Laboratories that fill 96-well plates all day need a hand-held, battery-driven electronic pipette with 12 channels. It fills or empties a whole row at once, without the thumb force that tires people. Right- and left-handed users work from any side of the plate, so the row must stand at any angle to the hand.

It takes common 350 µL tips that fit 200 µL-class cones: 50 mm long, collar 6.8 mm outside, mouth bore 5.2 mm narrowing by 0.07 mm per mm. They sit 7 mm deep on a cone with a 4.75 mm end face, and are home at 5 N. The row has 9 mm pitch. Only tips touch liquid, and the last drop must be driven out. Whatever aerosol can reach must survive steam at 121 °C; the rest is wiped with 70% ethanol. Use is at 15 to 40 °C. Laboratories regrease seals and replace the cell themselves.

We expect 5,000 a year. We are an instrument maker with assembly, calibration and a small machine shop. Our suppliers cover sheet metal, castings, electronics, plastics, rubber, machining, springs, plating and extrusions.

| Need | Target or limit |
|---|---|
| Volume per channel | 10 to 300 µL, steps of 1 µL or finer |
| Extra draw for reverse pipetting | at least 20 µL |
| Accuracy | ISO 8655-2, multichannel |
| Drawing 300 µL | at most 4 s |
| Force on any button | at most 5 N |
| Pushing on 12 tips, heights uneven by 0.5 mm | at most 90 N |
| Tip removal | all 12, each gripping with up to 16 N |
| Length without tips | at most 240 mm |
| Width along the row | at most 127 mm |
| Mass without tips | at most 220 g |
| Full cycles per charge | at least 300 |
| Works cost | at most €150 |

**Design reasoning**

**What the numbers ask**

Three loads matter. Twelve tips gripping with 16 N each need 192 N to strip at once. Seating them takes at least 12 × 5 = 60 N, and the user supplies that. Metering itself is light: twelve greased seals drag an estimated 3 to 6 N. Stroke accuracy governs there, not strength.

A button may take only 5 N, so stripping by hand would need a lever of nearly 40:1. The motor must do it.

**Main choices**

| Question | Chosen | Alternative, and why it loses |
|---|---|---|
| Piston diameter | 5 mm: 300 µL is 15.3 mm | 4 mm needs 23.9 mm, or 4.8 s at 5 mm/s, over the limit |
| Ejection | metering motor, driven past blow-out | a second motor adds cost and mass |
| Stripping | four tips at a time | all at once needs about 123 N mm; the motor stalls at 115 |
| Cones | each on its own spring | fixed cones: 0.5 mm of unevenness adds 0.035 mm of press to the normal 0.04 |
| Steam | the head unscrews | a one-piece pipette would put cell and electronics in the autoclave |
| Motor | in line with the screw | beside it, the 10 mm gearbox would thicken the grip, while length is to spare |

**One screw for three jobs**

A 300 rpm gear motor turns a 4 × 1 mm lead screw, so the pistons move 5 mm/s unloaded. Travel above home is 17 mm, or 334 µL. Below home come 2.5 mm of blow-out and 4 mm of ejection.

After blow-out, two pins on the crossbar meet two rods that carry the ejector. Its nozzles start 1, 1.5 and 2 mm from the tip rims, outer tips first. The load is 64 N for four tips, 14 N for the return springs, 7 N for the ejector springs and about 8 N for seals that have stood: 93 N. With friction of 0.2 on 30° flanks, torque is 93 × 1.68 × (0.095 + 0.23) / 0.98 = 52 N mm. The current limit allows 60 N mm, which is 107 N. The same friction makes the thread self-locking.

A 5 × 11 × 5 mm ball bearing takes thrust both ways. The nut's lugs run in slots, which also end its travel. A flag on the nut meets an optical fork at home, so every stroke checks zero.

**No play in the metering loop**

Two return springs push the crossbar up with 7 N at the top of the stroke and 12 N at home. That exceeds the seal drag, so thread and bearing stay loaded on one side. If seals stick after standing, an 8 mm magnet in the nut adds an estimated 20 N through a steel keeper on the crossbar. The magnet stays in the handle, out of the steam. The keeper also turns on it, so the head can swivel.

The crossbar is a channel with 10 mm skirts. At home each return spring pushes 6 N at 36 mm from the middle. That lifts the end pistons about 0.012 mm, or 0.2 µL. The 2.8 mm plate alone would give about 0.35 mm. Two 3 mm guide tubes stand between channels; at the ends of the row they would add about 10 mm of width.

**Twelve seals, twelve springs**

Each O-ring has 1 mm cord in a 0.8 mm gap, a 20% squeeze. It stays in the cylinder, so only the piston needs a true, polished face. Pistons hang in stamped clips under rubber cushions, free to find their own centre by 0.2 mm.

Each cone spring holds its cylinder down with 4.4 N and gives 5.8 N after 1 mm. There the outer rims meet the ejector, which takes any further push. The springs press with 53 N all the time. A floor plate and a shelf screwed to its posts close that force in a stiff frame, so the shells don't carry it.

**The joint that swivels and unscrews**

A collar screws on the handle with an M18 × 1 thread, and its flange is captive in the head. A 25 N wave washer takes up end play and holds the angle. Nothing stops the turn, so the row can stand at any angle to the hand.

**Materials and processes at 5,000 a year**

| Pieces | Material | Process and what it asks |
|---|---|---|
| Head shells, labels, collar | PPSU | injection moulding; draft, and an unscrewing core for the collar |
| Floor plate, shelf, crossbar, ejector | PPS-GF40 | moulding; bush and shaft seats finished afterwards |
| Cylinders | PEI | moulding along the axis; no parting line on cone or seal |
| Pistons | PEI | moulded hollow, then turned and polished |
| Gland bushes | PVDF | moulding; crush ribs |
| Piston clips | 301 strip, 0.4 mm | stamping |
| Keeper, ejector rods, contacts | 430, 304, brass C260 | cold heading; small upsets, radii |
| Springs | stainless steel | coiling |
| Chassis, drive cover | PBT-GF30 | moulding; half seats open at the parting |
| Drive nut | acetal | moulded, tapped, lip staked over the magnet |
| Lead screw | 303 | turning, cross drilling |
| Handle shells, cap, fascia, keys, button hub | PC-ABS | moulding; 2 mm shell walls |
| Wheel, button; window | acetal; PC | moulding |
| Board; cell pad | FR4; foam | four layers, reflow; die cutting |

Everything in the head is chosen to bear steam. The handle needn't, so it takes cheaper plastics.

**Bought parts**

Motor with encoder, bearing, E-clip, push encoder with nut, switches, fork sensor, display, 300 mAh cell, magnet, O-rings, wave washer, guide tubes, bushes, screws and tips.

**Assembly**

1. Press the guide tubes into the floor plate. Add cylinders, seals, gland bushes and cone springs, then ejector, rods and shelf.
2. Fit bushes, keeper, cushions, pistons and clips to the crossbar, and lower it on the return springs.
3. Lay this and the collar in the rear head shell; close, screw, and push in the labels that hide the lower screws.
4. Lay screw, bearing, motor and nut in the chassis. Add cover, encoder, board, sensor and cell.
5. Set the keys on their switches, plug in display and contacts, close the handle and cap, then fit wheel and button.
6. Screw the head on, leak-test, and calibrate by weighing.

**Check against the brief**

| Target | Verdict |
|---|---|
| 10 to 300 µL, 1 µL steps | Range met. 1 µL is 18° of screw; the encoder sits ahead of the gearbox, so any reduction over 20:1 resolves it |
| Extra draw 20 µL | Met: 34 µL of stroke, shared with calibration |
| ISO 8655-2 | To be tested by weighing |
| 300 µL in 4 s | 3.1 s unloaded, an estimated 3.3 s loaded; to be tested |
| Buttons 5 N | Met: 4 N at most, by the switches' usual values |
| Tips on, 90 N | Met: 70 N of springs and about 8 N of drag from seals that have stood make 78 N. Cones yield 0.4 mm to seat a tip and have 0.6 mm left for unevenness |
| Strip 16 N tips | Worked 93 N, and about 101 N where two groups overlap, of 107 N; to be tested |
| Length, width | Met: 217 mm and 114.6 mm |
| Mass 220 g | Missed: 245 g |
| 300 cycles | With ejection a cycle moves 43.6 mm, or 8.7 s. 300 take 44 min, at 1 W 0.7 Wh of 1.1 Wh; the rest runs the 0.08 W display about 5 h. To be tested |
| Last drop out, only tips wetted | Blow-out is 49 µL; to be tested. The full 334 µL stroke stays within the 350 µL tip |
| Steam, ethanol | Materials chosen for both; to be tested |
| Use at 15 to 40 °C | Not shown; accuracy and seal drag are to be tested at both ends |
| Works cost €150 | Not costed. One motor for all strokes, moulded pistons and a cheaper handle serve it, but suppliers' quotes must be added up before release |

**Weak spots**

- Ejection has a thin margin. The press on a tip lasts 0.57 mm and the steps are 0.5 mm, so one group still grips slightly when the next begins. The steps must grow past 0.57 mm before release; the ejector's 4 mm leave room.
- Each cone can stand 0.11 mm off centre in its floor hole. It still enters the tip, whose mouth leaves 0.225 mm all round.
- Regreasing means prising off labels, undoing six screws and drawing the pistons. Changing the cell means taking off wheel, cap and shells, then peeling it off its pad. Can your laboratories do this themselves? If not, the handle needs a cell hatch.

The excess mass is the price of sprung cones, their frame and a separate head. Can your users live with 245 g in the hand? I would release it only on your yes, or once thinner shells and a lighter frame, worked out again for stiffness and moulding, have taken out 25 g with strokes still even enough for ISO 8655-2. The model has neither the thinner shells nor the lighter frame yet.

design.py (build123d, millimetres) builds the pieces and their assembly, and ends with product, the parts list, where each made piece names the folder of its shop programs. Its other words: bodies: what moves as one, the first standing still; joins: how the copies of a body hold; joints: a tree, each at 0 in the pose drawn; stops: copies that meet at the end of a range; couples: gears, screws, belts and cables; followers: pushed along until they touch; springs: their two ends; cables: drawn only; order: each copy with the way it comes from, and how far; show: about six seconds of the product at work; stands: false if it is held, hung or bolted down; yearly: how many are made in a year; spec: the ratings, loads, sizes and flows of such a product. Part 1 of 2:

FILE: design.py
import functools
import math

from build123d import *

# Housings and what they carry are drawn about the pipette's axis, with heights from the tips' ends; side -1 is the front, 1 the rear.

DRAFT = 1
CHANNELS, PITCH = 12, 9  # one row of a 96-well plate
ROW = [(k - (CHANNELS - 1) / 2) * PITCH for k in range(CHANNELS)]
FILL, BLOW_OUT, EJECT = 17, 2.5, 4  # piston travel: 334 uL above home, blow-out and ejection below it
DOWN = BLOW_OUT + EJECT
CONE_LIFT = 2.5
SCREW_D, PILOT, CLEAR, SPOT_FACE = 2.2, 1.8, 2.4, 4.6  # tapping screws and their holes

# Tip 200 and tip cone 200
TIP_L, TIP_MOUTH, TIP_SEAT, TAPER = 50, 5.2, 7, 0.07
CONE_D, CONE_Z = 4.75, TIP_L - TIP_SEAT

# Head
HEAD_W, HEAD_Z0, HEAD_Z1, HEAD_ARCH, HEAD_R = 114.6, 55.2, 132.7, 2.2, 2.6
HEAD_HALF, HEAD_WALL, LEDGE_Y, LAP = 12.2, 1.4, 9.8, 1.1  # depths, and the lap of the shells' seams
BULGE_R, BULGE_Z0, NECK_Z = 14.6, 96, 133
LABEL_T, LABEL_Z, LABEL_Y = 1, 63.3, 12.3  # one on each face
LABEL_CORNERS = [(s * x, s * y, r) for s in (1, -1) for x, y, r in ((48, -3.5, 8), (52.6, 0, 2.2), (48, 3.5, 8))]  # x, y, radius
LABEL_PEGS, PEG_HOLE = (-38, 0, 38), 2.3
EJECTOR_L, EJECTOR_HALF, EJECTOR_Z0, EJECTOR_Z1 = 109, 8.7, 54.3, 61
NOZZLE_GAPS = [1, 1, 1.5, 1.5, 2, 2, 2, 2, 1.5, 1.5, 1, 1]  # over the tips' rims: they are stripped four at a time, the outer ones first
FLOOR_Z0, FLOOR_Z1, PLATE_L, PLATE_W = 66.5, 68.5, 111, 21.4
SHELF_Z0, SHELF_T, SHELF_Z1, SHELF_W, SLEEVE_D, SLEEVE_IN = 94, 1.4, 98.4, 17.2, 7, 1
CYLINDER_TOP, GLAND_D, GLAND_MOUTH, GLAND_Z0, GLAND_Z1, CAP_FLANGE = 86, 6.6, 6.8, 83.1, 84.35, 0.8
PISTON_D, PISTON_Z, PISTON_HEAD_D, PISTON_HEAD_H, PISTON_RING = 5, 65, 7, 1, 4.8  # the O-rings have 1 mm cord
BAR_Z, BAR_T, BAR_HALF, SKIRT_H, SKIRT_T, SCREW_BOSS_H = 105.6, 2.8, 10.2, 10, 1.3, 4.3  # crossbar at home
CUSHION = 0.8  # an O-ring squeezed to this holds each piston's head on the comb with about 5 N
POCKET = PISTON_HEAD_H + CUSHION
COMB_T, COMB_X0, COMB_X1, COMB_Y0, COMB_Y1, COMB_HOLE, COMB_NOTCH = 0.4, 0.3, 53.8, -3.5, 8.4, 5.4, 7
PISTON_L = BAR_Z + PISTON_HEAD_H - PISTON_Z
ROD_D, ROD_HEAD_D, ROD_HEAD_H, ROD_Z, ROD_L = 2.5, 4.2, 2.1, 55.6, 44
GUIDE_D, GUIDE_L, GUIDE_Z, GUIDE_SEAT, GUIDE_DRILL = 3, 66, 64, 2.98, 2.8
BUSH_D, BUSH_L, BUSH_SEAT, BUSH_Z0, BUSH_Z1 = 4.5, 5, 4.47, BAR_Z - SKIRT_H, BAR_Z + 5.5  # two on each shaft, at the ends of a boss that reaches as deep as the skirt
RODS = [(s * 3 * PITCH, -s * 5.4) for s in (1, -1)]
GUIDES = [(s * 4 * PITCH, s * 6.6) for s in (1, -1)]
POSTS = [(s * k * PITCH, s * y) for s in (1, -1) for k, y in ((2, 5.6), (4, -5.6))]
COMB_SCREWS = [(s * k * PITCH, s * 5.9) for s in (1, -1) for k in (1, 3, 5)]
COMB_HOLES = [(at, CLEAR) for at in COMB_SCREWS[:3]] + [((x, 0), COMB_HOLE) for x in ROW if x > 0]
FLOOR_SCREW_X, FLOOR_SEAT, LUG_Y0, LUG_Y1 = 5 * PITCH, 10.4, 3.4, 9.1
HEAD_SCREW_X, HEAD_SCREW_Z, SEAT_Y = 16.5, 129, 10.3
CONE_SPRING = dict(wire=0.7, outer=8.6, active_coils=3, free_length=10.3, fitted_length=SHELF_Z0 - CYLINDER_TOP - CAP_FLANGE)  # 4.4 N, and 5.8 N when the first rims meet the ejector
EJECTOR_SPRING = dict(wire=0.4, outer=4, active_coils=22, free_length=40, fitted_length=ROD_Z + ROD_L - ROD_HEAD_H - FLOOR_Z1)
RETURN_SPRING = dict(wire=0.5, outer=5.4, active_coils=31, free_length=67, fitted_length=BUSH_Z0 - FLOOR_Z1)  # the two give 7 to 14 N, more than the seals drag, so no play in the drive changes sides

# Collar and coupling
COLLAR_D0, COLLAR_D1, COLLAR_Z1, FLUTES = 23.4, 24.8, 143, 5
SPIGOT_D, SPIGOT_Z0, NECK_BORE, SWIVEL_D, SWIVEL_Z0, SWIVEL_Z1 = 15, 127.3, 11.4, 20, 129.6, 131.2  # the head hangs on the swivel flange
WAVE_OD, WAVE_ID, WAVE_T, WAVE_H = 18.6, 15.3, 0.25, 1  # the wave washer under it is 1.9 high when free
NOSE_D, NOSE_PITCH, NOSE_Z, WAIST_D, FLANGE_D, FLANGE_Z = 18, 1, 135.5, 15, 19, 145.5  # M18 x 1
MAGNET_D, MAGNET_H, MAGNET_SEAT, LIP_D, LIP_T, COUPLING_Z = 8, 8, 8.25, 7.3, 0.5, 117  # it adds about 20 N to the return springs when the seals stick
KEEPER_D, KEEPER_PLUG, KEEPER_RIM_D, KEEPER_RIM_T, KEEPER_NOSE = 6.5, 5, 10, 2, 0.9
PUSHROD_Z = COUPLING_Z - KEEPER_NOSE - KEEPER_RIM_T

# Handle: height, half width, front depth, rear depth, fullness of the section (2 is an ellipse)
HANDLE = [(143, 11.9, 11.9, 11.9, 2), (152, 12, 12.8, 12.5, 2.2), (160, 12.2, 14.3, 13.7, 2.5), (170, 12.8, 16.4, 15.6, 2.8), (180, 13.7, 18, 17.4, 3),
          (190, 14.6, 18.8, 18.7, 3), (200, 15.1, 19, 19.4, 3), (210, 15.2, 19, 19.6, 3), (220, 15.1, 18.8, 19.4, 3), (228, 14.8, 18.5, 18.9, 2.9),
          (235, 14.6, 18.3, 18.3, 2.7), (240, 14.7, 18.7, 18.2, 2.5), (244, 15.3, 19.8, 18.7, 2.3), (248, 16.4, 20.8, 19.7, 2.2), (253, 18.2, 21.5, 21, 2.1)]
WALL, HANDLE_Z0, FOOT_R = 2, 144, 1
TOP_Z, CROWN_FRONT, CROWN_REAR, CAP_R = 251.3, 38, 70, 0.8  # the cap's top is two arcs
HOOK_W, HOOK_T, HOOK_Y0, HOOK_Y1 = 15, 3.4, 12.5, 43
CONTACT_X, CONTACT_Z, CONTACT_D, CONTACT_HEAD_D, CONTACT_HEAD_H, CONTACT_L = 17.1, 249, 1.6, 3.2, 2.2, 2.5
EAR_X, EAR_W, EAR_Z = 14.6, 4, 247
SHELL_SCREWS = [(x, z) for x in (-9.6, 9.6) for z in (175, 241)]  # they also clamp the chassis's wings and the cap's lugs
SHELL_SEAT, SHELL_PILOT, LUG_T, SEAM_Z0, SEAM_Z1 = 8.6, 10, 2, 147, 237
FASCIA_Z0, FASCIA_Z1, FASCIA_HALF, FASCIA_BACK = 159, 241.4, 11.9, -14
FASCIA_EDGE = [(3.6, 162.2), (7.3, 171.2), (10.9, 189.4), (FASCIA_HALF, 207), (10.6, 224), (8, 233), (4.4, 239.3)]
RECESS, PROUD, KEY_PROUD, KEY_RIM, KEY_GAP, KEY_FLOAT = 1, 0.3, 0.7, 1.05, 0.4, 0.4
WINDOW_Z0, WINDOW_Z1, WINDOW_HALF = 181, 214, (7.6, 9.5, 9.5)  # half widths at the foot, middle and top
SOFT_KEY_Z0, SOFT_KEY_Z1, KEY_SPLIT, KEY_SPLAY = 218.2, 229.6, 4.1, 4.5  # the gaps between the soft keys start at the split and lean in by the splay, in degrees
KEYS = {"left": (-6.9, 223.5), "middle": (0, 223.5), "right": (6.9, 223.5), "upper": (0, 234.6)}
EJECT_KEY_Y0, EJECT_KEY_Y1, EJECT_KEY_Z, EJECT_KEY_W, EJECT_KEY_H = 14.7, 18.1, 230.5, 13, 10  # sunk in the shell, so that the finger under the hook doesn't work it
WHEEL_D, WHEEL_Z0, WHEEL_Z1, NOTCHES = 23, 248.3, 256.5, 12
BUTTON_D, BUTTON_Z0, BUTTON_Z1, BUTTON_TRAVEL = 17.5, 253.5, 260.3, 0.5
KNOB_Z0, KNOB_CATCH_Z, KNOB_RIM_Z, KNOB_Z1, KNOB_RIM_D = 254.4, 255.1, 257, 259.25, 15  # the hub under the button

# Drive and electrics
CASE_HALF, CASE_Y, CASE_BORE, CASE_Z0, COVER_Z1, CASE_Z1 = 7.3, 7.6, 11.4, 148, 205.6, 233
CHEEK_Y, CHEEK_Z, NOSE_Y = 3.5, 177, 6.5  # under the bearing the chassis reaches past the parting
LEAD_D, LEAD, POINT_Z, LEAD_Z, RELIEF_D, RELIEF_Z, JOURNAL_Z = 4, 1, 142.5, 144.7, 2.7, 175.2, 177.2  # greased 4 x 1 thread, with a dog point
BEARING_Z, BEARING_BORE, BEARING_D, BEARING_W, CLIP_GROOVE, CLIP_T = 179, 5, 11, 5, 4, 0.7
JOURNAL_D = BEARING_BORE + 0.005  # k5
HUB_D, HUB_Z1, SET_SCREW_Z = 7, 192.5, 189
NUT_Z0, NUT_Z1, LUG_W, LUG_H, FLAG_Y = 151.5, 159.5, 1.8, 3.5, 9.7
LUG_Z = CASE_Z0 + DOWN
MOTOR_Z, MOTOR_W, MOTOR_H, GEARBOX, MOTOR_SHAFT_D, MOTOR_SHAFT_L = 195, 12, 10, 9, 3, 10
BOARD_T, BOARD_Z0, BOARD_Z1, BOARD_HALF, TONGUE_Z, TONGUE_HALF = 1.2, 178, 238.4, 10.8, 165, 6.7
BOARD_Y = -CASE_Y - BOARD_T
POST_X, COVER_SCREW_Z, BOARD_SCREW_Z, PROP_Z = 8.5, 188.5, 213.5, 229.4
BOARD_SIDE = [(TONGUE_HALF, TONGUE_Z), (TONGUE_HALF, BOARD_Z0 - 1), (TONGUE_HALF + 1, BOARD_Z0), (9.5, BOARD_Z0), (BOARD_HALF, BOARD_Z0 + 9), (BOARD_HALF, BOARD_Z1 - 3.4), (BOARD_HALF - 2.4, BOARD_Z1)]
BOARD_OUTLINE = [(s * x, z - BOARD_Z0) for s in (1, -1) for x, z in BOARD_SIDE[::s]]
BOARD_HOLES = [(x, z - BOARD_Z0) for z in (COVER_SCREW_Z, BOARD_SCREW_Z) for x in (-POST_X, POST_X)]
WIRE_PADS = {"Motor": [(-4, 217), (4, 217)], "Motor encoder": [(x, 217) for x in (-2.4, -0.8, 0.8, 2.4)], "Home sensor": [(-8.2, z) for z in (183.2, 181.6, 180)],
             "Encoder": [(-7.5, 233), (-7.5, 234.6), (-7.5, 236.2), (5.9, 237.2), (7.5, 237.2)]}  # x, z
CELL_PLUG, DOCK_PLUG, FLEX_PLUG, PLUG_PITCH = (8.05, 194.2), (7.8, 232.8), (0, 171), 1.2  # x, z: what comes off in service is plugged in
SWITCH_H, SWITCH_BODY, PLUNGER_D, KEY_TRAVEL, SOCKET = 7, 3.5, 3.5, 0.25, 2.7
DISPLAY_W, DISPLAY_H, DISPLAY_T, DISPLAY_Y = 17.1, 35.8, 1.45, -12.8
DISPLAY_Z = (WINDOW_Z0 + WINDOW_Z1) / 2
CELL_W, CELL_L, CELL_T, CELL_Y, CELL_Z = 20, 31.5, 6, 6.7, 192.5
PAD_W, PAD_L, PAD_T = 8, 22, 0.5
SENSOR_Y, SENSOR_Z = 7, 172  # the flag's end meets the beam at home
ENCODER_Z, PANEL_T, ENCODER_BUSH, ENCODER_SHAFT_L = 243.3, 1.4, 7, 15
ENCODER_PINS = [(-7.5, y) for y in (-2.5, 0, 2.5)] + [(7, y) for y in (-2.5, 2.5)]
HUB_TOP, WHEEL_WEB, SHAFT_END = 253.4, 1.5, ENCODER_Z + ENCODER_SHAFT_L
WHEEL_FLAT_Z = SHAFT_END - 6.9
BUTTON_SPRING = dict(wire=0.5, outer=12.5, active_coils=3, free_length=11.5, fitted_length=KNOB_RIM_Z - WHEEL_Z0 - WHEEL_WEB)

LOW = (Align.CENTER, Align.CENTER, Align.MIN)
HIGH = (Align.CENTER, Align.CENTER, Align.MAX)
CUT, KEEP = Mode.SUBTRACT, Mode.INTERSECT


def across(y):
    """The sketch plane at depth y: X to the right, Z up, facing the front."""
    return Plane.XZ.offset(-y)


def revolved(*points, rounds=()):
    """A body of revolution about Z from (radius, height) corners; rounds are (corner's number, radius)."""
    with BuildPart() as body:
        with BuildSketch(Plane.XZ) as section:
            Polygon(*points, align=None)
            for corner, radius in rounds:
                fillet(section.vertices().sort_by_distance(points[corner])[0], radius)
        revolve(axis=Axis.Z)
    return body.part


def peg(start, end, d0, d1=None):
    """A round boss or hole from start to end, tapering from d0 to d1."""
    way = Vector(end) - Vector(start)
    plane = Plane(start, z_dir=way)
    return Solid.make_cone(d0 / 2, d1 / 2, way.length, plane) if d1 else Solid.make_cylinder(d0 / 2, way.length, plane)


def rib(x, z, width, height, y0, y1, draft=DRAFT):
    """A block that is width x height at depth y0 and narrows toward y1."""
    with BuildPart() as block:
        with BuildSketch(across(y0)), Locations((x, z)):
            Rectangle(width, height)
        extrude(amount=y0 - y1, taper=draft)
    return block.part


# Head

def head_outline(inset):
    x, z0, z1 = HEAD_W / 2 - inset, HEAD_Z0 + inset, HEAD_Z1 - inset
    with BuildSketch() as outline:
        with BuildLine():
            Polyline((-x, z1 - HEAD_ARCH), (-x, z0), (x, z0), (x, z1 - HEAD_ARCH))
            ThreePointArc((x, z1 - HEAD_ARCH), (0, z1), (-x, z1 - HEAD_ARCH))
        make_face()
        fillet(outline.vertices(), HEAD_R + 0.4 - inset)
    return outline.sketch


def head_seam(inset, y1, end=0):
    """The head's outline beside the neck, set in by inset, from the parting to depth y1; end lengthens it along the seam."""
    with BuildPart() as plate:
        with BuildSketch(Plane.XZ):
            add(head_outline(inset))
            with Locations((0, HEAD_Z1)):
                Rectangle(2 * (HEAD_SCREW_X + 4 - end), 2 * HEAD_Z1, mode=CUT)
            Rectangle(2 * HEAD_W, 2 * (EJECTOR_Z1 - end), mode=CUT)
        extrude(amount=-y1)
    return plate.part


def head_body(side, inset=0):
    """Half of the head, solid, with its faces set in by inset."""
    with BuildPart() as body:
        extrude(Plane.XZ * head_outline(inset), amount=-side * (HEAD_HALF - inset), taper=DRAFT)
        rim = body.faces().sort_by(Axis.Y)[-(side > 0)].edges()
        if inset:
            chamfer(rim, 0.7)
        else:
            fillet(rim, HEAD_R)
        foot = BULGE_Z0 + (6 if inset else -4)
        radius = lambda z: HEAD_HALF + (BULGE_R - HEAD_HALF) * (z - BULGE_Z0) / (NECK_Z - BULGE_Z0) - inset
        top = NECK_Z - 2 * inset
        bulge = revolved((0, foot - 1), (radius(foot), foot), (radius(top), top - 0.2), (0, top), rounds=[(2, 2.2 - inset)])
        add(bulge & Solid.make_box(40, 20, 60, Plane((-20, min(0, side * 20), 85))))
    return body.part


def head_mouths(side):
    """The openings for the ejector and for the collar's spigot, with flat seats for its flange and the wave washer."""
    r, seat, ledge = SPIGOT_D / 2 + 0.1, SWIVEL_D / 2 + 0.2, SWIVEL_Z0 - WAVE_H
    return [rib(0, HEAD_Z0, EJECTOR_L + 0.8, 6, -side, side * (EJECTOR_HALF + 0.3)),
            revolved((0, SPIGOT_Z0 - 1), (r, SPIGOT_Z0 - 1), (r, ledge - 0.4), (r + 0.4, ledge), (seat, ledge), (seat, SWIVEL_Z1), (r, SWIVEL_Z1), (r, NECK_Z + 2), (0, NECK_Z + 2))]


def head_counterbores(side):
    places = [(s * FLOOR_SCREW_X, FLOOR_SEAT, LABEL_Z) for s in (-1, 1)] + [(s * HEAD_SCREW_X, SEAT_Y, HEAD_SCREW_Z) for s in (-1, 1) if side > 0]
    return [peg((x, side * y, z), (x, side * 16, z), SPOT_FACE, SPOT_FACE + 0.2) for x, y, z in places]


def label_outline(grow=0):
    with BuildSketch() as outline:
        Polygon(*[corner[:2] for corner in LABEL_CORNERS], align=None)
        if grow:
            offset(amount=grow, kind=Kind.INTERSECTION)
        for x, y, radius in LABEL_CORNERS:
            fillet(outline.vertices().sort_by_distance((x, y))[0], radius + grow)
    return outline.sketch


def make_head_shell(side):
    inner, ledge = side * (HEAD_HALF - HEAD_WALL + 0.4), SWIVEL_Z0 - WAVE_H
    with BuildPart(mode=Mode.PRIVATE) as room:
        add(head_body(side, HEAD_WALL))
        pocket = rib(0, (ledge + SWIVEL_Z1) / 2, SWIVEL_D + 0.9, SWIVEL_Z1 - ledge - 0.2, -side, side * 15, 0.5)
        add(rib(0, SPIGOT_Z0 + 3, SWIVEL_D + 3.4, 6, side * 14, -side * 0.1, 0.5) - pocket, mode=CUT)  # the swivel's two bearings
        add([rib(0, FLOOR_Z0 - 0.6, HEAD_W, 1.2, inner, side * LEDGE_Y, 0), rib(0, FLOOR_Z1 + 0.9, HEAD_W, 1.5, inner, side * LEDGE_Y, 10)], mode=CUT)  # the floor plate's ledges
        x, y = GUIDES[side < 0]  # a fork holds the guide shaft's top, and stops the crossbar when the head is off
        shaft = peg((x, y, BUSH_Z1), (x, y, HEAD_Z1), GUIDE_D + 0.1) + rib(x, HEAD_Z1, GUIDE_D + 0.1, 20, y, 0, -5)
        add(rib(x, BUSH_Z1 + FILL + 1.8, 6.4, 3, inner, y - side * 2, 0.5) - shaft, mode=CUT)
        for s in (-1, 1):
            x = s * FLOOR_SCREW_X
            add(peg((x, inner, LABEL_Z), (x, side * LUG_Y1, LABEL_Z), 6.2), mode=CUT)
            x = s * HEAD_SCREW_X
            add(peg((x, inner, HEAD_SCREW_Z), (x, -side, HEAD_SCREW_Z), 5.1, 4.8), mode=CUT)
            if side > 0:
                add(peg((x, inner, HEAD_SCREW_Z), (x, SEAT_Y - 1.4, HEAD_SCREW_Z), 6.7), mode=CUT)
    with BuildPart() as shell:
        add(head_body(side))
        for y, rim in ((HEAD_HALF, 1.7), (LABEL_Y + LABEL_T, 0.7)):
            with BuildSketch(across(side * y)), Locations((0, LABEL_Z)):
                add(label_outline(rim))
        loft()
        with BuildSketch(across(side * LABEL_Y)), Locations((0, LABEL_Z)):
            add(label_outline(0.25))
        extrude(amount=-side * 2, mode=CUT)
        add([room.part, *head_mouths(side), *head_counterbores(side)], mode=CUT)
        if side > 0:  # rebate and tongue
            add(head_seam(HEAD_WALL / 2, LAP + 0.2, 0.2), mode=CUT)
        else:
            add(head_seam(HEAD_WALL / 2 + 0.1, LAP) - head_seam(HEAD_WALL, LAP))
        add([peg((x, side * 10, LABEL_Z), (x, side * 13, LABEL_Z), PEG_HOLE) for x in LABEL_PEGS], mode=CUT)
        for s in (-1, 1):
            x = s * FLOOR_SCREW_X
            add(peg((x, side * 8, LABEL_Z), (x, side * 11, LABEL_Z), CLEAR), mode=CUT)
            x = s * HEAD_SCREW_X
            add(peg((x, 0, HEAD_SCREW_Z), (x, side * (SEAT_Y + 0.5), HEAD_SCREW_Z), *((CLEAR + 0.2, CLEAR) if side > 0 else (PILOT + 0.05, PILOT - 0.15))), mode=CUT)
    return shell.part


def make_label():
    """It covers the floor screws and is prised off to open the head."""
    with BuildPart() as label:
        extrude(label_outline(), amount=LABEL_T)
        chamfer(label.faces().sort_by(Axis.Z)[-1].edges(), 0.3)
        with BuildSketch(), Locations([(x, 0) for x in LABEL_PEGS]):  # the pegs' corners are crushed in the round holes
            RegularPolygon(PEG_HOLE / 2 + 0.13, 6)
        extrude(amount=-2, taper=1.5)
    return label.part


def make_tip():
    """It bears on the cone at its mouth and at one sealing ring."""
    bore = [(TIP_MOUTH / 2 - depth * TAPER / 2 + relief, TIP_L - depth) for depth, relief in ((0, 0), (0.3, 0), (0.4, 0.04), (5.6, 0.04), (5.7, 0), (6.3, 0), (6.4, 0.04), (10, 0))]
    with BuildPart() as tip:
        add(revolved((0.22, 0), (0.5, 0), (2.15, 14.5), (2.62, 38.2), (2.95, 38.8), (3.1, TIP_L - 1.2), (3.4, TIP_L - 1.1), (3.4, TIP_L), *bore, (1.78, 14.6)))
        with PolarLocations(0, 8):  # ribs on the collar
            add(peg((2.95, 0, 39.2), (3.05, 0, TIP_L - 0.8), 0.5, 0.6))
    return tip.part


def make_cylinder():
    """Cone, guide, shoulder, bore and O-ring gland; the cone's end face is at z = 0."""
    h = lambda z: z - CONE_Z
    top, cone = h(CYLINDER_TOP), 11
    with BuildPart() as cylinder:
        add(revolved((1.15, 0), (CONE_D / 2, 0), ((CONE_D + TAPER * 10) / 2, 10), (2.75, cone + 1.9), (3.6, cone + 3.4), (3.72, h(FLOOR_Z1)), (4.17, h(FLOOR_Z1)), (4.36, top),
                     (GLAND_MOUTH / 2, top), (GLAND_MOUTH / 2, h(GLAND_Z1)), (GLAND_D / 2, h(GLAND_Z1) - 0.1), (GLAND_D / 2, h(GLAND_Z0)), (2.82, h(GLAND_Z0)), (2.6, h(PISTON_Z - DOWN) - 0.4), (1.35, cone + 2.3), rounds=[(1, 0.3)]))
    return cylinder.part


def make_gland_bush():
    """Closes the gland; the cone spring bears on it, and its sleeve runs in the shelf. z = 0 lies on the cylinder."""
    plug, top, bore, sleeve = GLAND_Z1 - CYLINDER_TOP, SHELF_Z0 + SLEEVE_IN - CYLINDER_TOP, PISTON_D / 2 + 0.1, SLEEVE_D / 2
    with BuildPart() as cap:
        add(revolved((bore, plug), (GLAND_MOUTH / 2 - 0.08, plug), (GLAND_MOUTH / 2 - 0.05, 0), (4.3, 0), (4.3, CAP_FLANGE), (sleeve + 0.05, CAP_FLANGE), (sleeve - 0.03, top), (bore + 0.1, top)))
        with PolarLocations(0, 6):  # crush ribs, 0.28 tight under the flange
            add(peg((GLAND_MOUTH / 2 - 0.25, 0, plug), (GLAND_MOUTH / 2 - 0.25, 0, 0), 0.5, 0.78))
    return cap.part


def make_piston():
    r, neck = PISTON_D / 2, PISTON_L - PISTON_HEAD_H
    with BuildPart() as piston:  # its sealing face is turned and polished
        add(revolved((0, 6.5), (0.7, 6.3), (0.8, 1), (1.3, 0), (r - 0.3, 0), (r, 0.6), (r, neck), (PISTON_HEAD_D / 2, neck), (PISTON_HEAD_D / 2, PISTON_L), (1.5, PISTON_L), (1.15, 9.3), (0, 8.5)))
    return piston.part


def make_floor_plate():
    """With the shelf screwed on its posts it is a closed frame round the cone springs."""
    with BuildPart() as plate:
        with BuildSketch(Plane.XY.offset(FLOOR_Z0)):
            RectangleRounded(PLATE_L, PLATE_W, 1.5)
        extrude(amount=FLOOR_Z1 - FLOOR_Z0)
        chamfer(plate.edges().group_by(Axis.Z)[0], 0.3)
        with BuildSketch(Plane.XY.offset(FLOOR_Z0)):
            for x, width in ((FLOOR_SCREW_X, 4.4), (PITCH, 1.4)):  # screw lugs and ribs, which stop the ejector
                with GridLocations(2 * x, LUG_Y0 + LUG_Y1, 2, 2):
                    Rectangle(width, LUG_Y1 - LUG_Y0)
        extrude(amount=EJECTOR_Z1 - FLOOR_Z0, taper=0.6)
        for x, y in POSTS:
            add(peg((x, y, FLOOR_Z1), (x, y, SHELF_Z0), 4.8, 4.3))
            add([peg((x, y, FLOOR_Z0), (x, y, SHELF_Z0 - 9.5), 2.5, 2.1), peg((x, y, SHELF_Z0), (x, y, SHELF_Z0 - 7.5), PILOT + 0.1, PILOT - 0.05)], mode=CUT)
        for x, y in GUIDES:
            add(peg((x, y, FLOOR_Z0), (x, y, GUIDE_Z - 2.5), 5.6, 5.4))
            with Locations((x, y, GUIDE_Z)):
                add(revolved((0, -0.94), (GUIDE_DRILL / 2, -0.1), (GUIDE_DRILL / 2, 0), (GUIDE_SEAT / 2, 0), (GUIDE_SEAT / 2, 6), (0, 6)), mode=CUT)
        for x in (-FLOOR_SCREW_X, FLOOR_SCREW_X):
            add(peg((x, -10, LABEL_Z), (x, 10, LABEL_Z), PILOT), mode=CUT)
        with BuildSketch(Plane.XY.offset(FLOOR_Z0)):
            with GridLocations(PITCH, 0, CHANNELS, 1):
                Circle(3.83)
            with Locations(RODS):
                Circle(ROD_D / 2 + 0.12)
        extrude(amount=FLOOR_Z1 - FLOOR_Z0, mode=CUT)
    return plate.part


def make_spring_shelf():
    """Its sockets guide the gland bushes and end their lift; two eyes guide the ejector rods."""
    with BuildPart() as shelf:
        with BuildSketch(Plane.XY.offset(SHELF_Z0)):
            RectangleRounded(EJECTOR_L + 1, SHELF_W, 1.5)
        extrude(amount=SHELF_T)
        with BuildSketch(Plane.XY.offset(SHELF_Z0 + SHELF_T)):
            Rectangle(ROW[-1] - ROW[0], 6.4)
            with GridLocations(PITCH, 0, CHANNELS, 1):
                Circle(SLEEVE_D / 2 + 1.1)
            with Locations(RODS):
                Circle(ROD_HEAD_D / 2 + 1.05)
        extrude(amount=SHELF_Z1 - SHELF_Z0 - SHELF_T)
        for x in ROW:
            add([peg((x, 0, SHELF_Z0), (x, 0, SHELF_Z0 + SLEEVE_IN + CONE_LIFT), SLEEVE_D + 0.24, SLEEVE_D + 0.17), peg((x, 0, SHELF_Z0), (x, 0, SHELF_Z1), PISTON_D + 0.6)], mode=CUT)
        for places, d in ((RODS, ROD_HEAD_D + 0.25), (GUIDES, COMB_NOTCH + 0.1), (POSTS, CLEAR)):
            add([peg((x, y, SHELF_Z0), (x, y, SHELF_Z1), d + 0.08, d) for x, y in places], mode=CUT)
    return shelf.part


def make_ejector():
    with BuildPart() as ejector:
        with BuildSketch(Plane.XY.offset(EJECTOR_Z1)):
            RectangleRounded(EJECTOR_L, 2 * EJECTOR_HALF, 3)
        extrude(amount=EJECTOR_Z0 - EJECTOR_Z1, taper=DRAFT)
        chamfer(ejector.edges().group_by(Axis.Z)[0], 0.6)
        with BuildSketch(Plane.XY.offset(EJECTOR_Z1)):  # three wells, with a cross wall at each rod
            RectangleRounded(EJECTOR_L - 2, 2 * EJECTOR_HALF - 2.4, 2)
            with Locations([(x, 0) for x, y in RODS]):
                Rectangle(0.9, 2 * EJECTOR_HALF, mode=CUT)
        extrude(amount=ROD_Z - EJECTOR_Z1, taper=0.6, mode=CUT)
        for x, gap in zip(ROW, NOZZLE_GAPS):
            end = TIP_L + gap
            with Locations((x, 0)):
                add(revolved((0, end), (3.6, end), (3.85, end + 0.7), (3.9, EJECTOR_Z0 - 1.2), (4.35, EJECTOR_Z0), (4.35, EJECTOR_Z0 + 0.8), (0, EJECTOR_Z0 + 0.8)))
                add(revolved((0, end), (2.95, end), (3, EJECTOR_Z0), (3.2, ROD_Z), (0, ROD_Z)), mode=CUT)
        for x, y in RODS:
            add(peg((x, y, ROD_Z), (x, y, EJECTOR_Z1), 5.4, 5.2))
            add(peg((x, y, ROD_Z), (x, y, EJECTOR_Z1), ROD_D - 0.08), mode=CUT)
    return ejector.part


def make_ejector_rod():
    r, neck = ROD_D / 2, ROD_L - ROD_HEAD_H
    with BuildPart() as rod:  # its knurled end is set hot into the ejector
        add(revolved((0, 0), (r - 0.2, 0), (r, 0.4), (r, neck), (ROD_HEAD_D / 2, neck), (ROD_HEAD_D / 2, ROD_L), (0, ROD_L), rounds=[(3, 0.2), (4, 0.2), (5, 0.4)]))
    return rod.part


def make_crossbar():
    """A deep channel, so that all twelve pistons get the same stroke."""
    top = BAR_Z + BAR_T
    with BuildPart() as bar:
        with BuildSketch(Plane.XY.offset(BAR_Z)):
            RectangleRounded(EJECTOR_L, 2 * BAR_HALF, 2.5)
        extrude(amount=BAR_T, taper=DRAFT)
        with BuildSketch(Plane.XY.offset(BAR_Z)), GridLocations(0, 2 * BAR_HALF - SKIRT_T, 1, 2):
            Rectangle(EJECTOR_L - 5, SKIRT_T)
        extrude(amount=-SKIRT_H, taper=0.6)
        add(peg((0, 0, top), (0, 0, PUSHROD_Z), 10.9, 10.6))  # pushrod
        add(peg((0, 0, top), (0, 0, PUSHROD_Z), KEEPER_D - 0.2, KEEPER_D - 0.09), mode=CUT)
        for x, y in RODS:  # pins that meet the ejector rods after blow-out
            add(peg((x, y, BAR_Z), (x, y, ROD_Z + ROD_L + BLOW_OUT), 3.2, 3))
        for x, y in GUIDES:
            add([peg((x, y, BAR_Z), (x, y, z), 6.6, 6.33) for z in (BUSH_Z0, BUSH_Z1)])
            add(peg((x, y, BUSH_Z0), (x, y, BUSH_Z1), BUSH_SEAT), mode=CUT)
        for x, y in COMB_SCREWS:
            add(peg((x, y, top), (x, y, BAR_Z + SCREW_BOSS_H), 4.8, 4.6))
            add(peg((x, y, BAR_Z), (x, y, BAR_Z + SCREW_BOSS_H), PILOT, PILOT + 0.1), mode=CUT)
        with Locations([(x, 0, BAR_Z) for x in ROW]):
            Cylinder(PISTON_HEAD_D / 2 + 0.2, POCKET, align=LOW, mode=CUT)
    return bar.part


def make_keeper():
    """Magnetic stainless steel, so that the head bears the autoclave; its knurled plug is set hot into the pushrod."""
    r, rim, top = KEEPER_D / 2, KEEPER_RIM_D / 2, KEEPER_RIM_T + KEEPER_NOSE
    with BuildPart() as keeper:
        add(revolved((0, -KEEPER_PLUG), (r, -KEEPER_PLUG), (r, 0), (rim, 0), (rim, KEEPER_RIM_T), (r, KEEPER_RIM_T), (r, top), (0, top), rounds=[(k, 0.3) for k in (1, 3, 4, 6)]))
    return keeper.part


def make_comb():
    """It carries six piston heads and lets them float sideways."""
    with BuildPart() as comb:
        with BuildSketch() as blank:
            with Locations((COMB_X0, COMB_Y0)):
                Rectangle(COMB_X1 - COMB_X0, COMB_Y1 - COMB_Y0, align=Align.MIN)
            with Locations((GUIDES[0][0], GUIDES[0][1] + 3)):
                SlotCenterToCenter(6, COMB_NOTCH, rotation=90, mode=CUT)
            fillet(blank.vertices().group_by(Axis.Y)[0] + blank.vertices().group_by(Axis.Y)[-1], 0.5)
            for at, d in COMB_HOLES:
                with Locations(at):
                    Circle(d / 2, mode=CUT)
        extrude(amount=COMB_T)
    return comb.part


def make_collar():
    z0, r, flange, bore = NECK_Z + 0.1, SPIGOT_D / 2, SWIVEL_D / 2, NECK_BORE / 2
    with BuildPart() as collar:
        add(revolved((bore, SPIGOT_Z0), (r, SPIGOT_Z0), (r, SWIVEL_Z0), (flange, SWIVEL_Z0), (flange, SWIVEL_Z1), (r, SWIVEL_Z1), (r, z0), (COLLAR_D0 / 2, z0), (COLLAR_D1 / 2, COLLAR_Z1 - 2.5),
                     (COLLAR_D1 / 2 - 0.05, COLLAR_Z1), (NOSE_D / 2, COLLAR_Z1), (NOSE_D / 2, NOSE_Z), (bore + 0.1, NOSE_Z), rounds=[(7, 1.2), (9, 1)]))
        with PolarLocations(0, FLUTES, start_angle=90):
            add(peg((COLLAR_D0 / 2 + 0.9, 0, z0 - 1), (COLLAR_D1 / 2 + 1.35, 0, COLLAR_Z1 - 1.5), 3.4), mode=CUT)
    return collar.part


# Handle

def handle_section(row, side, inset, past):
    z, half, front, rear, n = row
    edges = []
    for s in (side,) if side else (-1, 1):
        a, b, lean = half - inset, (rear if s > 0 else front) - inset + past, math.tan(math.radians(1.5))
        turns = [k * math.pi / 12 for k in range(13)]
        reach = [(abs(math.cos(t)) ** n + abs(math.sin(t)) ** n) ** (-1 / n) for t in turns]
        points = [((a - lean * b * r * math.sin(t)) * r * math.cos(t), s * (b * r * math.sin(t) - past), z) for t, r in zip(turns, reach)]
        edges.append(Edge.make_spline(points, [Vector(-lean, s * way, 0) * b * math.pi / 12 for way in (1, -1)], parameters=list(range(13)), scale=False))
    return Wire(edges + [Edge.make_line(points[-1], points[0])] * abs(side))


@functools.cache
def handle_body(side, inset=0, past=0):
    """The handle's front or rear half (side 0: both), solid, with its skin set in by inset; it reaches past the parting by past."""
    return Solid.make_loft([handle_section(row, side, inset, past) for row in HANDLE])


def handle_room(side, inset=WALL):
    return handle_body(side, inset, 0.5)


def handle_seam(inset, y0, y1, end=0):
    """The handle's outline at the parting, set in by inset, from depth y0 to y1; end lengthens it along the seam."""
    with BuildPart() as plate:
        with BuildSketch(across(y0)):
            with BuildLine():
                left, right = (Spline([(s * (row[1] - inset), row[0]) for row in HANDLE]) for s in (-1, 1))
                for t in (0, 1):
                    Line(left @ t, right @ t)
            make_face()
            with Locations((0, (SEAM_Z0 + SEAM_Z1) / 2)):
                Rectangle(40, SEAM_Z1 - SEAM_Z0 + 2 * end, mode=KEEP)
        extrude(amount=y0 - y1)
    return plate.part


def crown(drop):
    """All that lies between the handle's foot and drop under the cap's top."""
    with BuildPart() as below:
        with BuildSketch(Plane.YZ):
            with BuildLine():
                ends = [(s * (r - drop) * math.sin(math.radians(50)), TOP_Z - r + (r - drop) * math.cos(math.radians(50))) for s, r in ((-1, CROWN_FRONT), (1, CROWN_REAR))]
                RadiusArc(ends[0], (0, TOP_Z - drop), CROWN_FRONT - drop)
                RadiusArc((0, TOP_Z - drop), ends[1], CROWN_REAR - drop)
                foot = [(y, HANDLE_Z0 + abs(y) * math.tan(math.radians(DRAFT))) for y in (ends[1][0], 0, ends[0][0])]
                Polyline(ends[1], *foot, ends[0])
            make_face()
        extrude(amount=25, both=True)
    return below.part


def oval(grow=0):
    """The fascia's outline, drawn out through the front."""
    mid, half = (FASCIA_Z0 + FASCIA_Z1) / 2, (FASCIA_Z1 - FASCIA_Z0) / 2
    points = [(0, FASCIA_Z0), *FASCIA_EDGE, (0, FASCIA_Z1), *[(-x, z) for x, z in FASCIA_EDGE[::-1]]]
    with BuildPart() as prism:
        with BuildSketch(across(-5)):
            with BuildLine():
                Spline([(x * (1 + grow / FASCIA_HALF), mid + (z - mid) * (1 + grow / half)) for x, z in points], periodic=True)
            make_face()
        extrude(amount=20)
    return prism.part


def window(grow=0):
    """The window's outline, drawn out through the front."""
    edge = [(x + grow, z) for x, z in zip(WINDOW_HALF, (WINDOW_Z0 - grow, DISPLAY_Z, WINDOW_Z1 + grow))]
    with BuildPart() as prism:
        with BuildSketch(across(-5)) as outline:
            with BuildLine():
                for s in (-1, 1):
                    ThreePointArc([(s * x, z) for x, z in edge])
                for x, z in edge[::2]:
                    Line((-x, z), (x, z))
            make_face()
            fillet(outline.vertices(), 1 + grow)
        extrude(amount=20)
    return prism.part


def key_opening(grow=0):
    return oval(grow - KEY_RIM) & rib(0, SOFT_KEY_Z0 + 15, 30, 30.6 + 2 * grow, 0, -30, 0)


def handle_counterbores():
    return [peg((x, SHELL_SEAT, z), (x, 22, z), SPOT_FACE, SPOT_FACE + 0.5) for x, z in SHELL_SCREWS]


def handle_mouths(side):
    """The openings for the nose, for the cap's ears and for the hook's root."""
    nose = peg((0, 0, HANDLE_Z0 - 2), (0, 0, FLANGE_Z + 1), WAIST_D + 0.1)
    mouths = [nose, rib(0, EAR_Z + 3, 40, 6.2, -side, side * (EAR_W / 2 + 0.1), 0)]
    return mouths + [rib(0, TOP_Z, HOOK_W + 0.6, 20, 10, 25, 0) - crown(HOOK_T + 0.1)] * (side > 0)


def make_handle_shell(side):
    with BuildPart(mode=Mode.PRIVATE) as room:
        add(handle_room(side))
        if side > 0:
            add(handle_seam(WALL / 2, -0.3, LAP + 0.2, 0.2))  # rebate
        add(rib(0, FLANGE_Z - 2, 30, 4, side * 13, -side, 0.5), mode=CUT)  # the floor lies in the nose's waist
        for x, z in SHELL_SCREWS:
            add(peg((x, LUG_T if side > 0 else 1, z), (x, side * 19, z), 4.3, 5), mode=CUT)
            if side > 0:
                add(peg((x, SHELL_SEAT - 1.4, z), (x, 19, z), 6.9, 7.4), mode=CUT)
        if side < 0:
            for z in (WINDOW_Z0 - 1.3, WINDOW_Z1 + 1.3):  # the display is bonded on these ribs
                add(rib(0, z, 30, 1.5, -19, DISPLAY_Y), mode=CUT)
            for s in (-1, 1):  # they back the board against the eject key
                add(rib(s * 11.6, PROP_Z, 4, 1.6, -16, BOARD_Y - 0.1), mode=CUT)
    with BuildPart() as shell:
        add(handle_body(side))
        add(crown(WALL), mode=KEEP)
        fillet(shell.edges().sort_by(Axis.Z)[:2].sort_by(SortBy.LENGTH)[-1], FOOT_R)
        add([room.part, *handle_mouths(side)], mode=CUT)
        if side < 0:
            add([oval(0.1) - handle_room(side, RECESS), window(0.8), key_opening(0.6)], mode=CUT)
            add(handle_seam(WALL / 2 + 0.1, -0.3, LAP) - handle_seam(WALL - 0.1, -1, 2, 1))  # tongue
            add([peg((x, 0, z), (x, -SHELL_PILOT, z), PILOT + 0.1, PILOT - 0.2) for x, z in SHELL_SCREWS], mode=CUT)
        else:
            add(handle_counterbores() + [peg((x, 0, z), (x, SHELL_SEAT, z), CLEAR + 0.15, CLEAR - 0.1) for x, z in SHELL_SCREWS], mode=CUT)
            with BuildSketch(across(12)), Locations((0, EJECT_KEY_Z)):
                SlotOverall(EJECT_KEY_W + 0.5, EJECT_KEY_H + 0.5)
            extrude(amount=-10, mode=CUT)
    return shell.part


def wheel_well():
    floor, recess, r, bush = ENCODER_Z + 2 * PANEL_T, WHEEL_Z0 - 0.5, WHEEL_D / 2 + 0.3, ENCODER_BUSH / 2 + 0.1
    return revolved((0, floor - PANEL_T), (bush, floor - PANEL_T), (bush, floor), (8.2, floor), (9.5, recess), (r, recess), (r + 0.1, TOP_Z + 1), (0, TOP_Z + 1))


def make_top_cap():
    floor, recess = ENCODER_Z + PANEL_T, WHEEL_Z0 - 0.5
    with BuildPart(mode=Mode.PRIVATE) as hook:
        with BuildSketch(Plane.XY.offset(TOP_Z)) as plan, Locations((0, (HOOK_Y0 + HOOK_Y1) / 2)):
            Rectangle(HOOK_W + 0.4, HOOK_Y1 - HOOK_Y0)
            fillet(plan.vertices().group_by(Axis.Y)[-1], 7)
        extrude(amount=-22, taper=2)
        add(crown(HOOK_T), mode=CUT)
        add(crown(0), mode=KEEP)
    with BuildPart(mode=Mode.PRIVATE) as under:
        add(crown(WALL))
        with Locations([(s * (EAR_X + 3), 0, EAR_Z) for s in (-1, 1)]):
            Box(6, EAR_W, 6, align=LOW, mode=CUT)
    with BuildPart() as cap:
        for side in (-1, 1):
            half = handle_body(side) & crown(0)
            add(half.fillet(CAP_R, half.edges().filter_by(GeomType.BSPLINE).sort_by(Axis.Z)[-1:]))
        add(under.part, mode=CUT)
        add(hook.part)
        add(revolved((0, floor), (9, floor), (11, recess - 1.5), (13.1, recess - 1.5), (13.3, TOP_Z), (0, TOP_Z)) & crown(1))
        for x, z in SHELL_SCREWS[1::2]:  # lugs that lead the hook's load into the shells
            with BuildSketch(Plane.XY.offset(recess - 1)), Locations((x, LUG_T / 2)):
                Rectangle(5, LUG_T + 0.05)
            extrude(amount=z - 2.3 - recess + 1, taper=0.55)
            add(peg((x, -1, z), (x, LUG_T + 1, z), CLEAR), mode=CUT)
        add(wheel_well(), mode=CUT)
        for s in (-1, 1):
            add(peg((s * (EAR_X - 0.6), 0, CONTACT_Z), (s * 20, 0, CONTACT_Z), CONTACT_D + 0.06), mode=CUT)
            add(peg((s * CONTACT_X, 0, CONTACT_Z), (s * 20, 0, CONTACT_Z), CONTACT_HEAD_D + 0.2), mode=CUT)
    return cap.part


def make_contact():
    r, head = CONTACT_D / 2, CONTACT_HEAD_D / 2
    with BuildPart() as contact:  # its lead is soldered in the cup and threaded through the cap before it is bonded in
        add(revolved((0, 1 - CONTACT_L), (0.33, 1 - CONTACT_L), (0.35, -CONTACT_L), (r - 0.1, -CONTACT_L), (r, 0.3 - CONTACT_L), (r, 0), (head, 0), (head, CONTACT_HEAD_H), (0, CONTACT_HEAD_H), rounds=[(6, 0.4), (7, 1.1)]))
    return contact.part


def make_fascia():
    with BuildPart() as fascia:
        add(oval())
        add(handle_body(-1, -PROUD), mode=KEEP)
        add([handle_room(-1, RECESS), window(), key_opening()], mode=CUT)
        add(rib(0, 206, 30, 52, 0, FASCIA_BACK, 0), mode=CUT)  # blunts the edges behind its widest part
    return fascia.part


def make_window():
    with BuildPart() as pane:
        add(window(-0.08) & handle_body(-1, -PROUD))
        add(window(0.65) & handle_room(-1, RECESS))  # flange, bonded behind the fascia
        add(handle_room(-1, WALL - 0.1), mode=CUT)
    return pane.part


def make_key(name):
    """A curved cap that rides on its switch's plunger; a flange behind the fascia keeps it in."""
    x, z = KEYS[name]
    gap, plunger = KEY_GAP / 2, BOARD_Y - SWITCH_H
    z0, z1 = (SOFT_KEY_Z1 + gap, FASCIA_Z1) if name == "upper" else (WINDOW_Z1, SOFT_KEY_Z1 - gap)

    def ends(height):
        split = KEY_SPLIT - (height - SOFT_KEY_Z0) * math.tan(math.radians(KEY_SPLAY))
        return [(edge, height) for edge in {"left": (-15, -split - gap), "middle": (gap - split, split - gap), "right": (split + gap, 15), "upper": (-15, 15)}[name]]

    with BuildPart() as key:
        add(key_opening(-0.25) & handle_body(-1, -KEY_PROUD))
        add(key_opening(0.35) & handle_room(-1, RECESS + KEY_FLOAT))
        with BuildSketch(across(0)):
            Polygon(*ends(z0), *ends(z1)[::-1], align=None)
        extrude(amount=30, mode=KEEP)
        add(handle_room(-1, RECESS + KEY_FLOAT + 0.95), mode=CUT)
        add(peg((x, plunger + SOCKET, z), (x, -21, z), 5.3, 5.45) & handle_body(-1, 0.4))
        add(peg((x, plunger + SOCKET, z), (x, plunger, z), PLUNGER_D + 0.1), mode=CUT)
        with BuildPart(mode=Mode.PRIVATE) as marks:  # raised for the thumb: three bars on the upper key, a pip on the others
            with BuildSketch(across(plunger - 1.4)), Locations((x, z - 0.5)), GridLocations(0, 1.7, 1, 3 if name == "upper" else 1):
                SlotOverall(*((4.6, 0.8) if name == "upper" else (2.1, 1.4)))
            extrude(amount=5)
            add(handle_body(-1, -KEY_PROUD - 0.3), mode=KEEP)
        add(marks.part)
    return key.part


def make_eject_key():
    plunger, z, ceiling = SWITCH_H - CASE_Y, EJECT_KEY_Z, EJECT_KEY_Y1 - 1.5
    with BuildPart() as key:
        with BuildSketch(across(EJECT_KEY_Y0)), Locations((0, z)):
            SlotOverall(EJECT_KEY_W, EJECT_KEY_H)
        extrude(amount=EJECT_KEY_Y0 - EJECT_KEY_Y1, taper=DRAFT)
        fillet(key.faces().sort_by(Axis.Y)[-1].edges(), 1.2)
        add(rib(0, z, 2.6, EJECT_KEY_H + 2, EJECT_KEY_Y0, EJECT_KEY_Y0 + 1.1, 0))  # lugs behind the shell keep it in
        with BuildSketch(across(EJECT_KEY_Y0)), Locations((0, z)):
            SlotOverall(EJECT_KEY_W - 2.2, EJECT_KEY_H - 2.2)
        extrude(amount=EJECT_KEY_Y0 - ceiling, taper=DRAFT, mode=CUT)
        add(peg((0, plunger - SOCKET, z), (0, ceiling, z), 5.3, 5.7))
        add([peg((0, plunger - SOCKET, z), (0, plunger, z), PLUNGER_D + 0.1), peg((0, plunger, z), (0, ceiling, z), 2.8, 2.4)], mode=CUT)
    return key.part


def d_bore(z0, z1, play):
    """The encoder's 6 mm shaft, 4.5 across its flat."""
    with BuildPart() as bore:
        with BuildSketch(Plane.XY.offset(z0)):
            Circle(3 + play / 2)
            with Locations((1.5 + play / 2, 0)):
                Rectangle(3, 8, align=(Align.MIN, Align.CENTER), mode=CUT)
        extrude(amount=z1 - z0)
    return bore.part


def make_wheel():
    r, web, bore = WHEEL_D / 2, WHEEL_Z0 + WHEEL_WEB, BUTTON_D / 2 + 0.25
    with BuildPart() as wheel:
        add(revolved((0, WHEEL_Z0), (r, WHEEL_Z0), (r - 0.25, WHEEL_Z1), (bore + 0.1, WHEEL_Z1), (bore, web), (4.6, web), (4.5, HUB_TOP), (0, HUB_TOP), rounds=[(2, 1.5)]))
        add([d_bore(WHEEL_FLAT_Z, HUB_TOP, 0.22), peg((0, 0, WHEEL_Z0), (0, 0, WHEEL_FLAT_Z), 6.34, 6.28)], mode=CUT)
        with PolarLocations(0, NOTCHES):
            add(peg((r + 0.25, 0, WHEEL_Z1 - 4), (r - 0.6, 0, WHEEL_Z1 + 0.5), 1.3), mode=CUT)
    return wheel.part


def make_button_hub():
    """It is pushed on the encoder's shaft like a knob and holds the wheel's spring down; lifting the wheel pulls it off."""
    rim = KNOB_RIM_D / 2
    with BuildPart() as hub:
        add(revolved((0, KNOB_Z0), (4.3, KNOB_Z0), (4.35, KNOB_RIM_Z), (rim - 0.45, KNOB_RIM_Z), (rim - 0.5, KNOB_RIM_Z + 1), (4, KNOB_RIM_Z + 1.1), (3.7, KNOB_Z1), (0, KNOB_Z1)))
        with PolarLocations(0, 3):  # tabs, between which the button's skirt can give
            add(Pos(0, 0, KNOB_CATCH_Z) * make_ring(KNOB_RIM_D, KNOB_RIM_D - 2, KNOB_RIM_Z + 0.9 - KNOB_CATCH_Z) & peg((rim, 0, KNOB_Z0), (rim, 0, KNOB_Z1), 3))
        add(d_bore(KNOB_Z0, SHAFT_END, -0.04), mode=CUT)
        with PolarLocations(0, 3, start_angle=110, angular_range=210):  # crush ribs keep the grip when the bore comes out wide
            add(peg((3.3, 0, KNOB_Z0), (3.3, 0, SHAFT_END), 0.7, 0.85))
    return hub.part


def make_button():
    r, skirt, bore, bead = BUTTON_D / 2, BUTTON_Z0, KNOB_RIM_D / 2 + 0.07, KNOB_RIM_D / 2 - 0.3
    with BuildPart() as button:  # a bead snaps under the hub's tabs; it turns freely on its pip, so the thumb doesn't step the wheel
        add(revolved((0, KNOB_Z1), (1, KNOB_Z1), (1.2, KNOB_Z1 + 0.15), (4.2, KNOB_Z1 + 0.15), (bore, KNOB_RIM_Z + 1.2), (bore, KNOB_CATCH_Z), (bead, KNOB_CATCH_Z - 0.25), (bead, KNOB_CATCH_Z - 0.5), (bore, KNOB_CATCH_Z - 1.4),
                     (bore + 0.05, skirt), (r, skirt), (r - 0.1, BUTTON_Z1 - 0.5), (4, BUTTON_Z1), (0, BUTTON_Z1), rounds=[(11, 1.5), (12, 20)]))
    return button.part


# Drive

def drive_case(side, top):
    """What chassis and cover share: the nose, the nut's bore and slot, the bearing's seat and the motor's pocket."""
    r, seat, lip = CASE_BORE / 2, BEARING_D / 2, BEARING_D / 2 - 0.7
    b0, b1, nose, waist, shoulder = BEARING_Z - 0.1, BEARING_Z + BEARING_W, NOSE_D / 2, WAIST_D / 2, HANDLE_Z0 - 0.05
    with BuildPart() as case:
        with BuildSketch(Plane.XY.offset(CASE_Z0)) as section:
            Polygon((-CASE_HALF, 0), (CASE_HALF, 0), (CASE_HALF - 0.13, side * CASE_Y), (0.13 - CASE_HALF, side * CASE_Y), align=None)
            fillet(section.vertices().filter_by(lambda v: abs(v.Y) > 1), 3)
        extrude(amount=top - CASE_Z0, dir=(0, 0, 1))
        foot = revolved((0, NOSE_Z), (nose - 0.6, NOSE_Z), (nose, NOSE_Z + 0.6), (nose, shoulder), (waist, shoulder), (waist, FLANGE_Z), (FLANGE_D / 2, FLANGE_Z), (FLANGE_D / 2, CASE_Z0), (0, CASE_Z0))
        add(foot & rib(0, FLANGE_Z, 30, 30, 0, side * 15, 0))
        for x in (-POST_X, POST_X):
            add(peg((x, 0, COVER_SCREW_Z), (x, side * CASE_Y, COVER_SCREW_Z), 5, 4.8))
            add(peg((x, 0, COVER_SCREW_Z), (x, side * CASE_Y, COVER_SCREW_Z), *((PILOT + 0.05, PILOT - 0.1) if side > 0 else (CLEAR + 0.1, CLEAR - 0.05))), mode=CUT)
        add(revolved((0, NOSE_Z), (r, NOSE_Z), (r, b0 - 1.4), (lip, b0 - 1.4), (lip, b0), (seat, b0), (seat, b1), (lip, b1), (lip, b1 + 1.4), (r, b1 + 1.4), (r, MOTOR_Z), (0, MOTOR_Z)), mode=CUT)
        add(rib(0, (MOTOR_Z + top) / 2, MOTOR_W + 0.3, top - MOTOR_Z + 0.4, 0, side * (MOTOR_H / 2 + 0.1), 0.6), mode=CUT)  # the motor floats on the screw
        add(rib(0, CASE_Z0 + (DOWN + FILL + LUG_H) / 2, LUG_W + 0.3, DOWN + FILL + LUG_H, side * 4, side * 11, 0), mode=CUT)
    return case.part


def cheeks(gap=0):
    """The chassis's share of the front half. It makes the chassis a channel that carries the head alone, open just enough for the nut to go in."""
    return rib(0, NOSE_Z, 30, 2 * (CHEEK_Z - NOSE_Z + gap), 0, -CHEEK_Y, 0.6)

def make_drive_cover():
    with BuildPart() as cover:
        add(drive_case(-1, COVER_Z1))
        add([cheeks(0.1), rib(0, NOSE_Z, 30, 2 * (FLANGE_Z - NOSE_Z), 0, -10, 0)], mode=CUT)
        tongue = rib(0, FLANGE_Z, CASE_BORE - 0.2, 20, -CHEEK_Y, -10, 0.6)  # it closes the nose, clear of the collar's thread
        add(tongue & Pos(0, 0, NOSE_Z + 0.5) * make_ring(WAIST_D, CASE_BORE, FLANGE_Z - NOSE_Z - 0.5))
        with Locations((0, -CASE_Y, (TONGUE_Z + COVER_Z1) / 2)):  # clear of the board's tracks
            Box(12, 0.8, COVER_Z1 - TONGUE_Z + 2, mode=CUT)
    return cover.part


def make_chassis():
    plate = ENCODER_Z + PANEL_T / 2
    with BuildPart() as chassis:
        add(drive_case(1, CASE_Z1))
        nose = rib(0, NOSE_Z, 30, 2 * (HANDLE_Z0 - 0.05 - NOSE_Z), 0, -NOSE_Y, 0)
        add((drive_case(-1, COVER_Z1) & (cheeks() + nose)) - rib(0, CASE_Z0, CASE_BORE, 80, 0, -10, -0.6))
        add(rib(0, (CASE_Z1 + plate) / 2, 11, plate - CASE_Z1, 6.2, CASE_Y, 0))  # spine
        add([rib(0, plate, 13.6, PANEL_T, 0, y, 0.6) for y in (-5, CASE_Y)])  # the encoder's panel
        add([peg((0, 0, plate - 1), (0, 0, plate + 1), ENCODER_BUSH + 0.2), rib(0, plate, ENCODER_BUSH + 0.5, 4, -8, 0)], mode=CUT)
        add(rib(0, CELL_Z + 18, 20, 30, CASE_Y + 1, CELL_Y), mode=CUT)  # the cell lies 1 mm clear of the shell, and has room to swell
        for x, z in SHELL_SCREWS[::2]:  # forked wings between the shells' bosses take the collar's torque
            add(rib(math.copysign(CASE_HALF + 1.6, x), z, 3.6, 5.6, 0, LUG_T))
            add([peg((x, 0, z), (x, LUG_T, z), CLEAR), rib(math.copysign(abs(x) + 1, x), z, 2, CLEAR, 0, LUG_T, 0)], mode=CUT)
        for s in (-1, 1):
            for x, z, d in ((s * POST_X, BOARD_SCREW_Z, 4.8), (s * 8, PROP_Z - 0.4, 3.4)):  # posts under the board
                add([peg((x, 0, z), (x, y, z), d, d - 0.16) for y in (-CASE_Y, 3)])
            add(peg((s * POST_X, -CASE_Y, BOARD_SCREW_Z), (s * POST_X, 1.5, BOARD_SCREW_Z), PILOT + 0.05, PILOT - 0.15), mode=CUT)
        add([peg((0, 0, EJECT_KEY_Z), (0, 9, EJECT_KEY_Z), 6), rib(0, SENSOR_Z, 6.6, 4.4, SENSOR_Y, 9, 0)], mode=CUT)  # for the eject key and the sensor
    return chassis.part
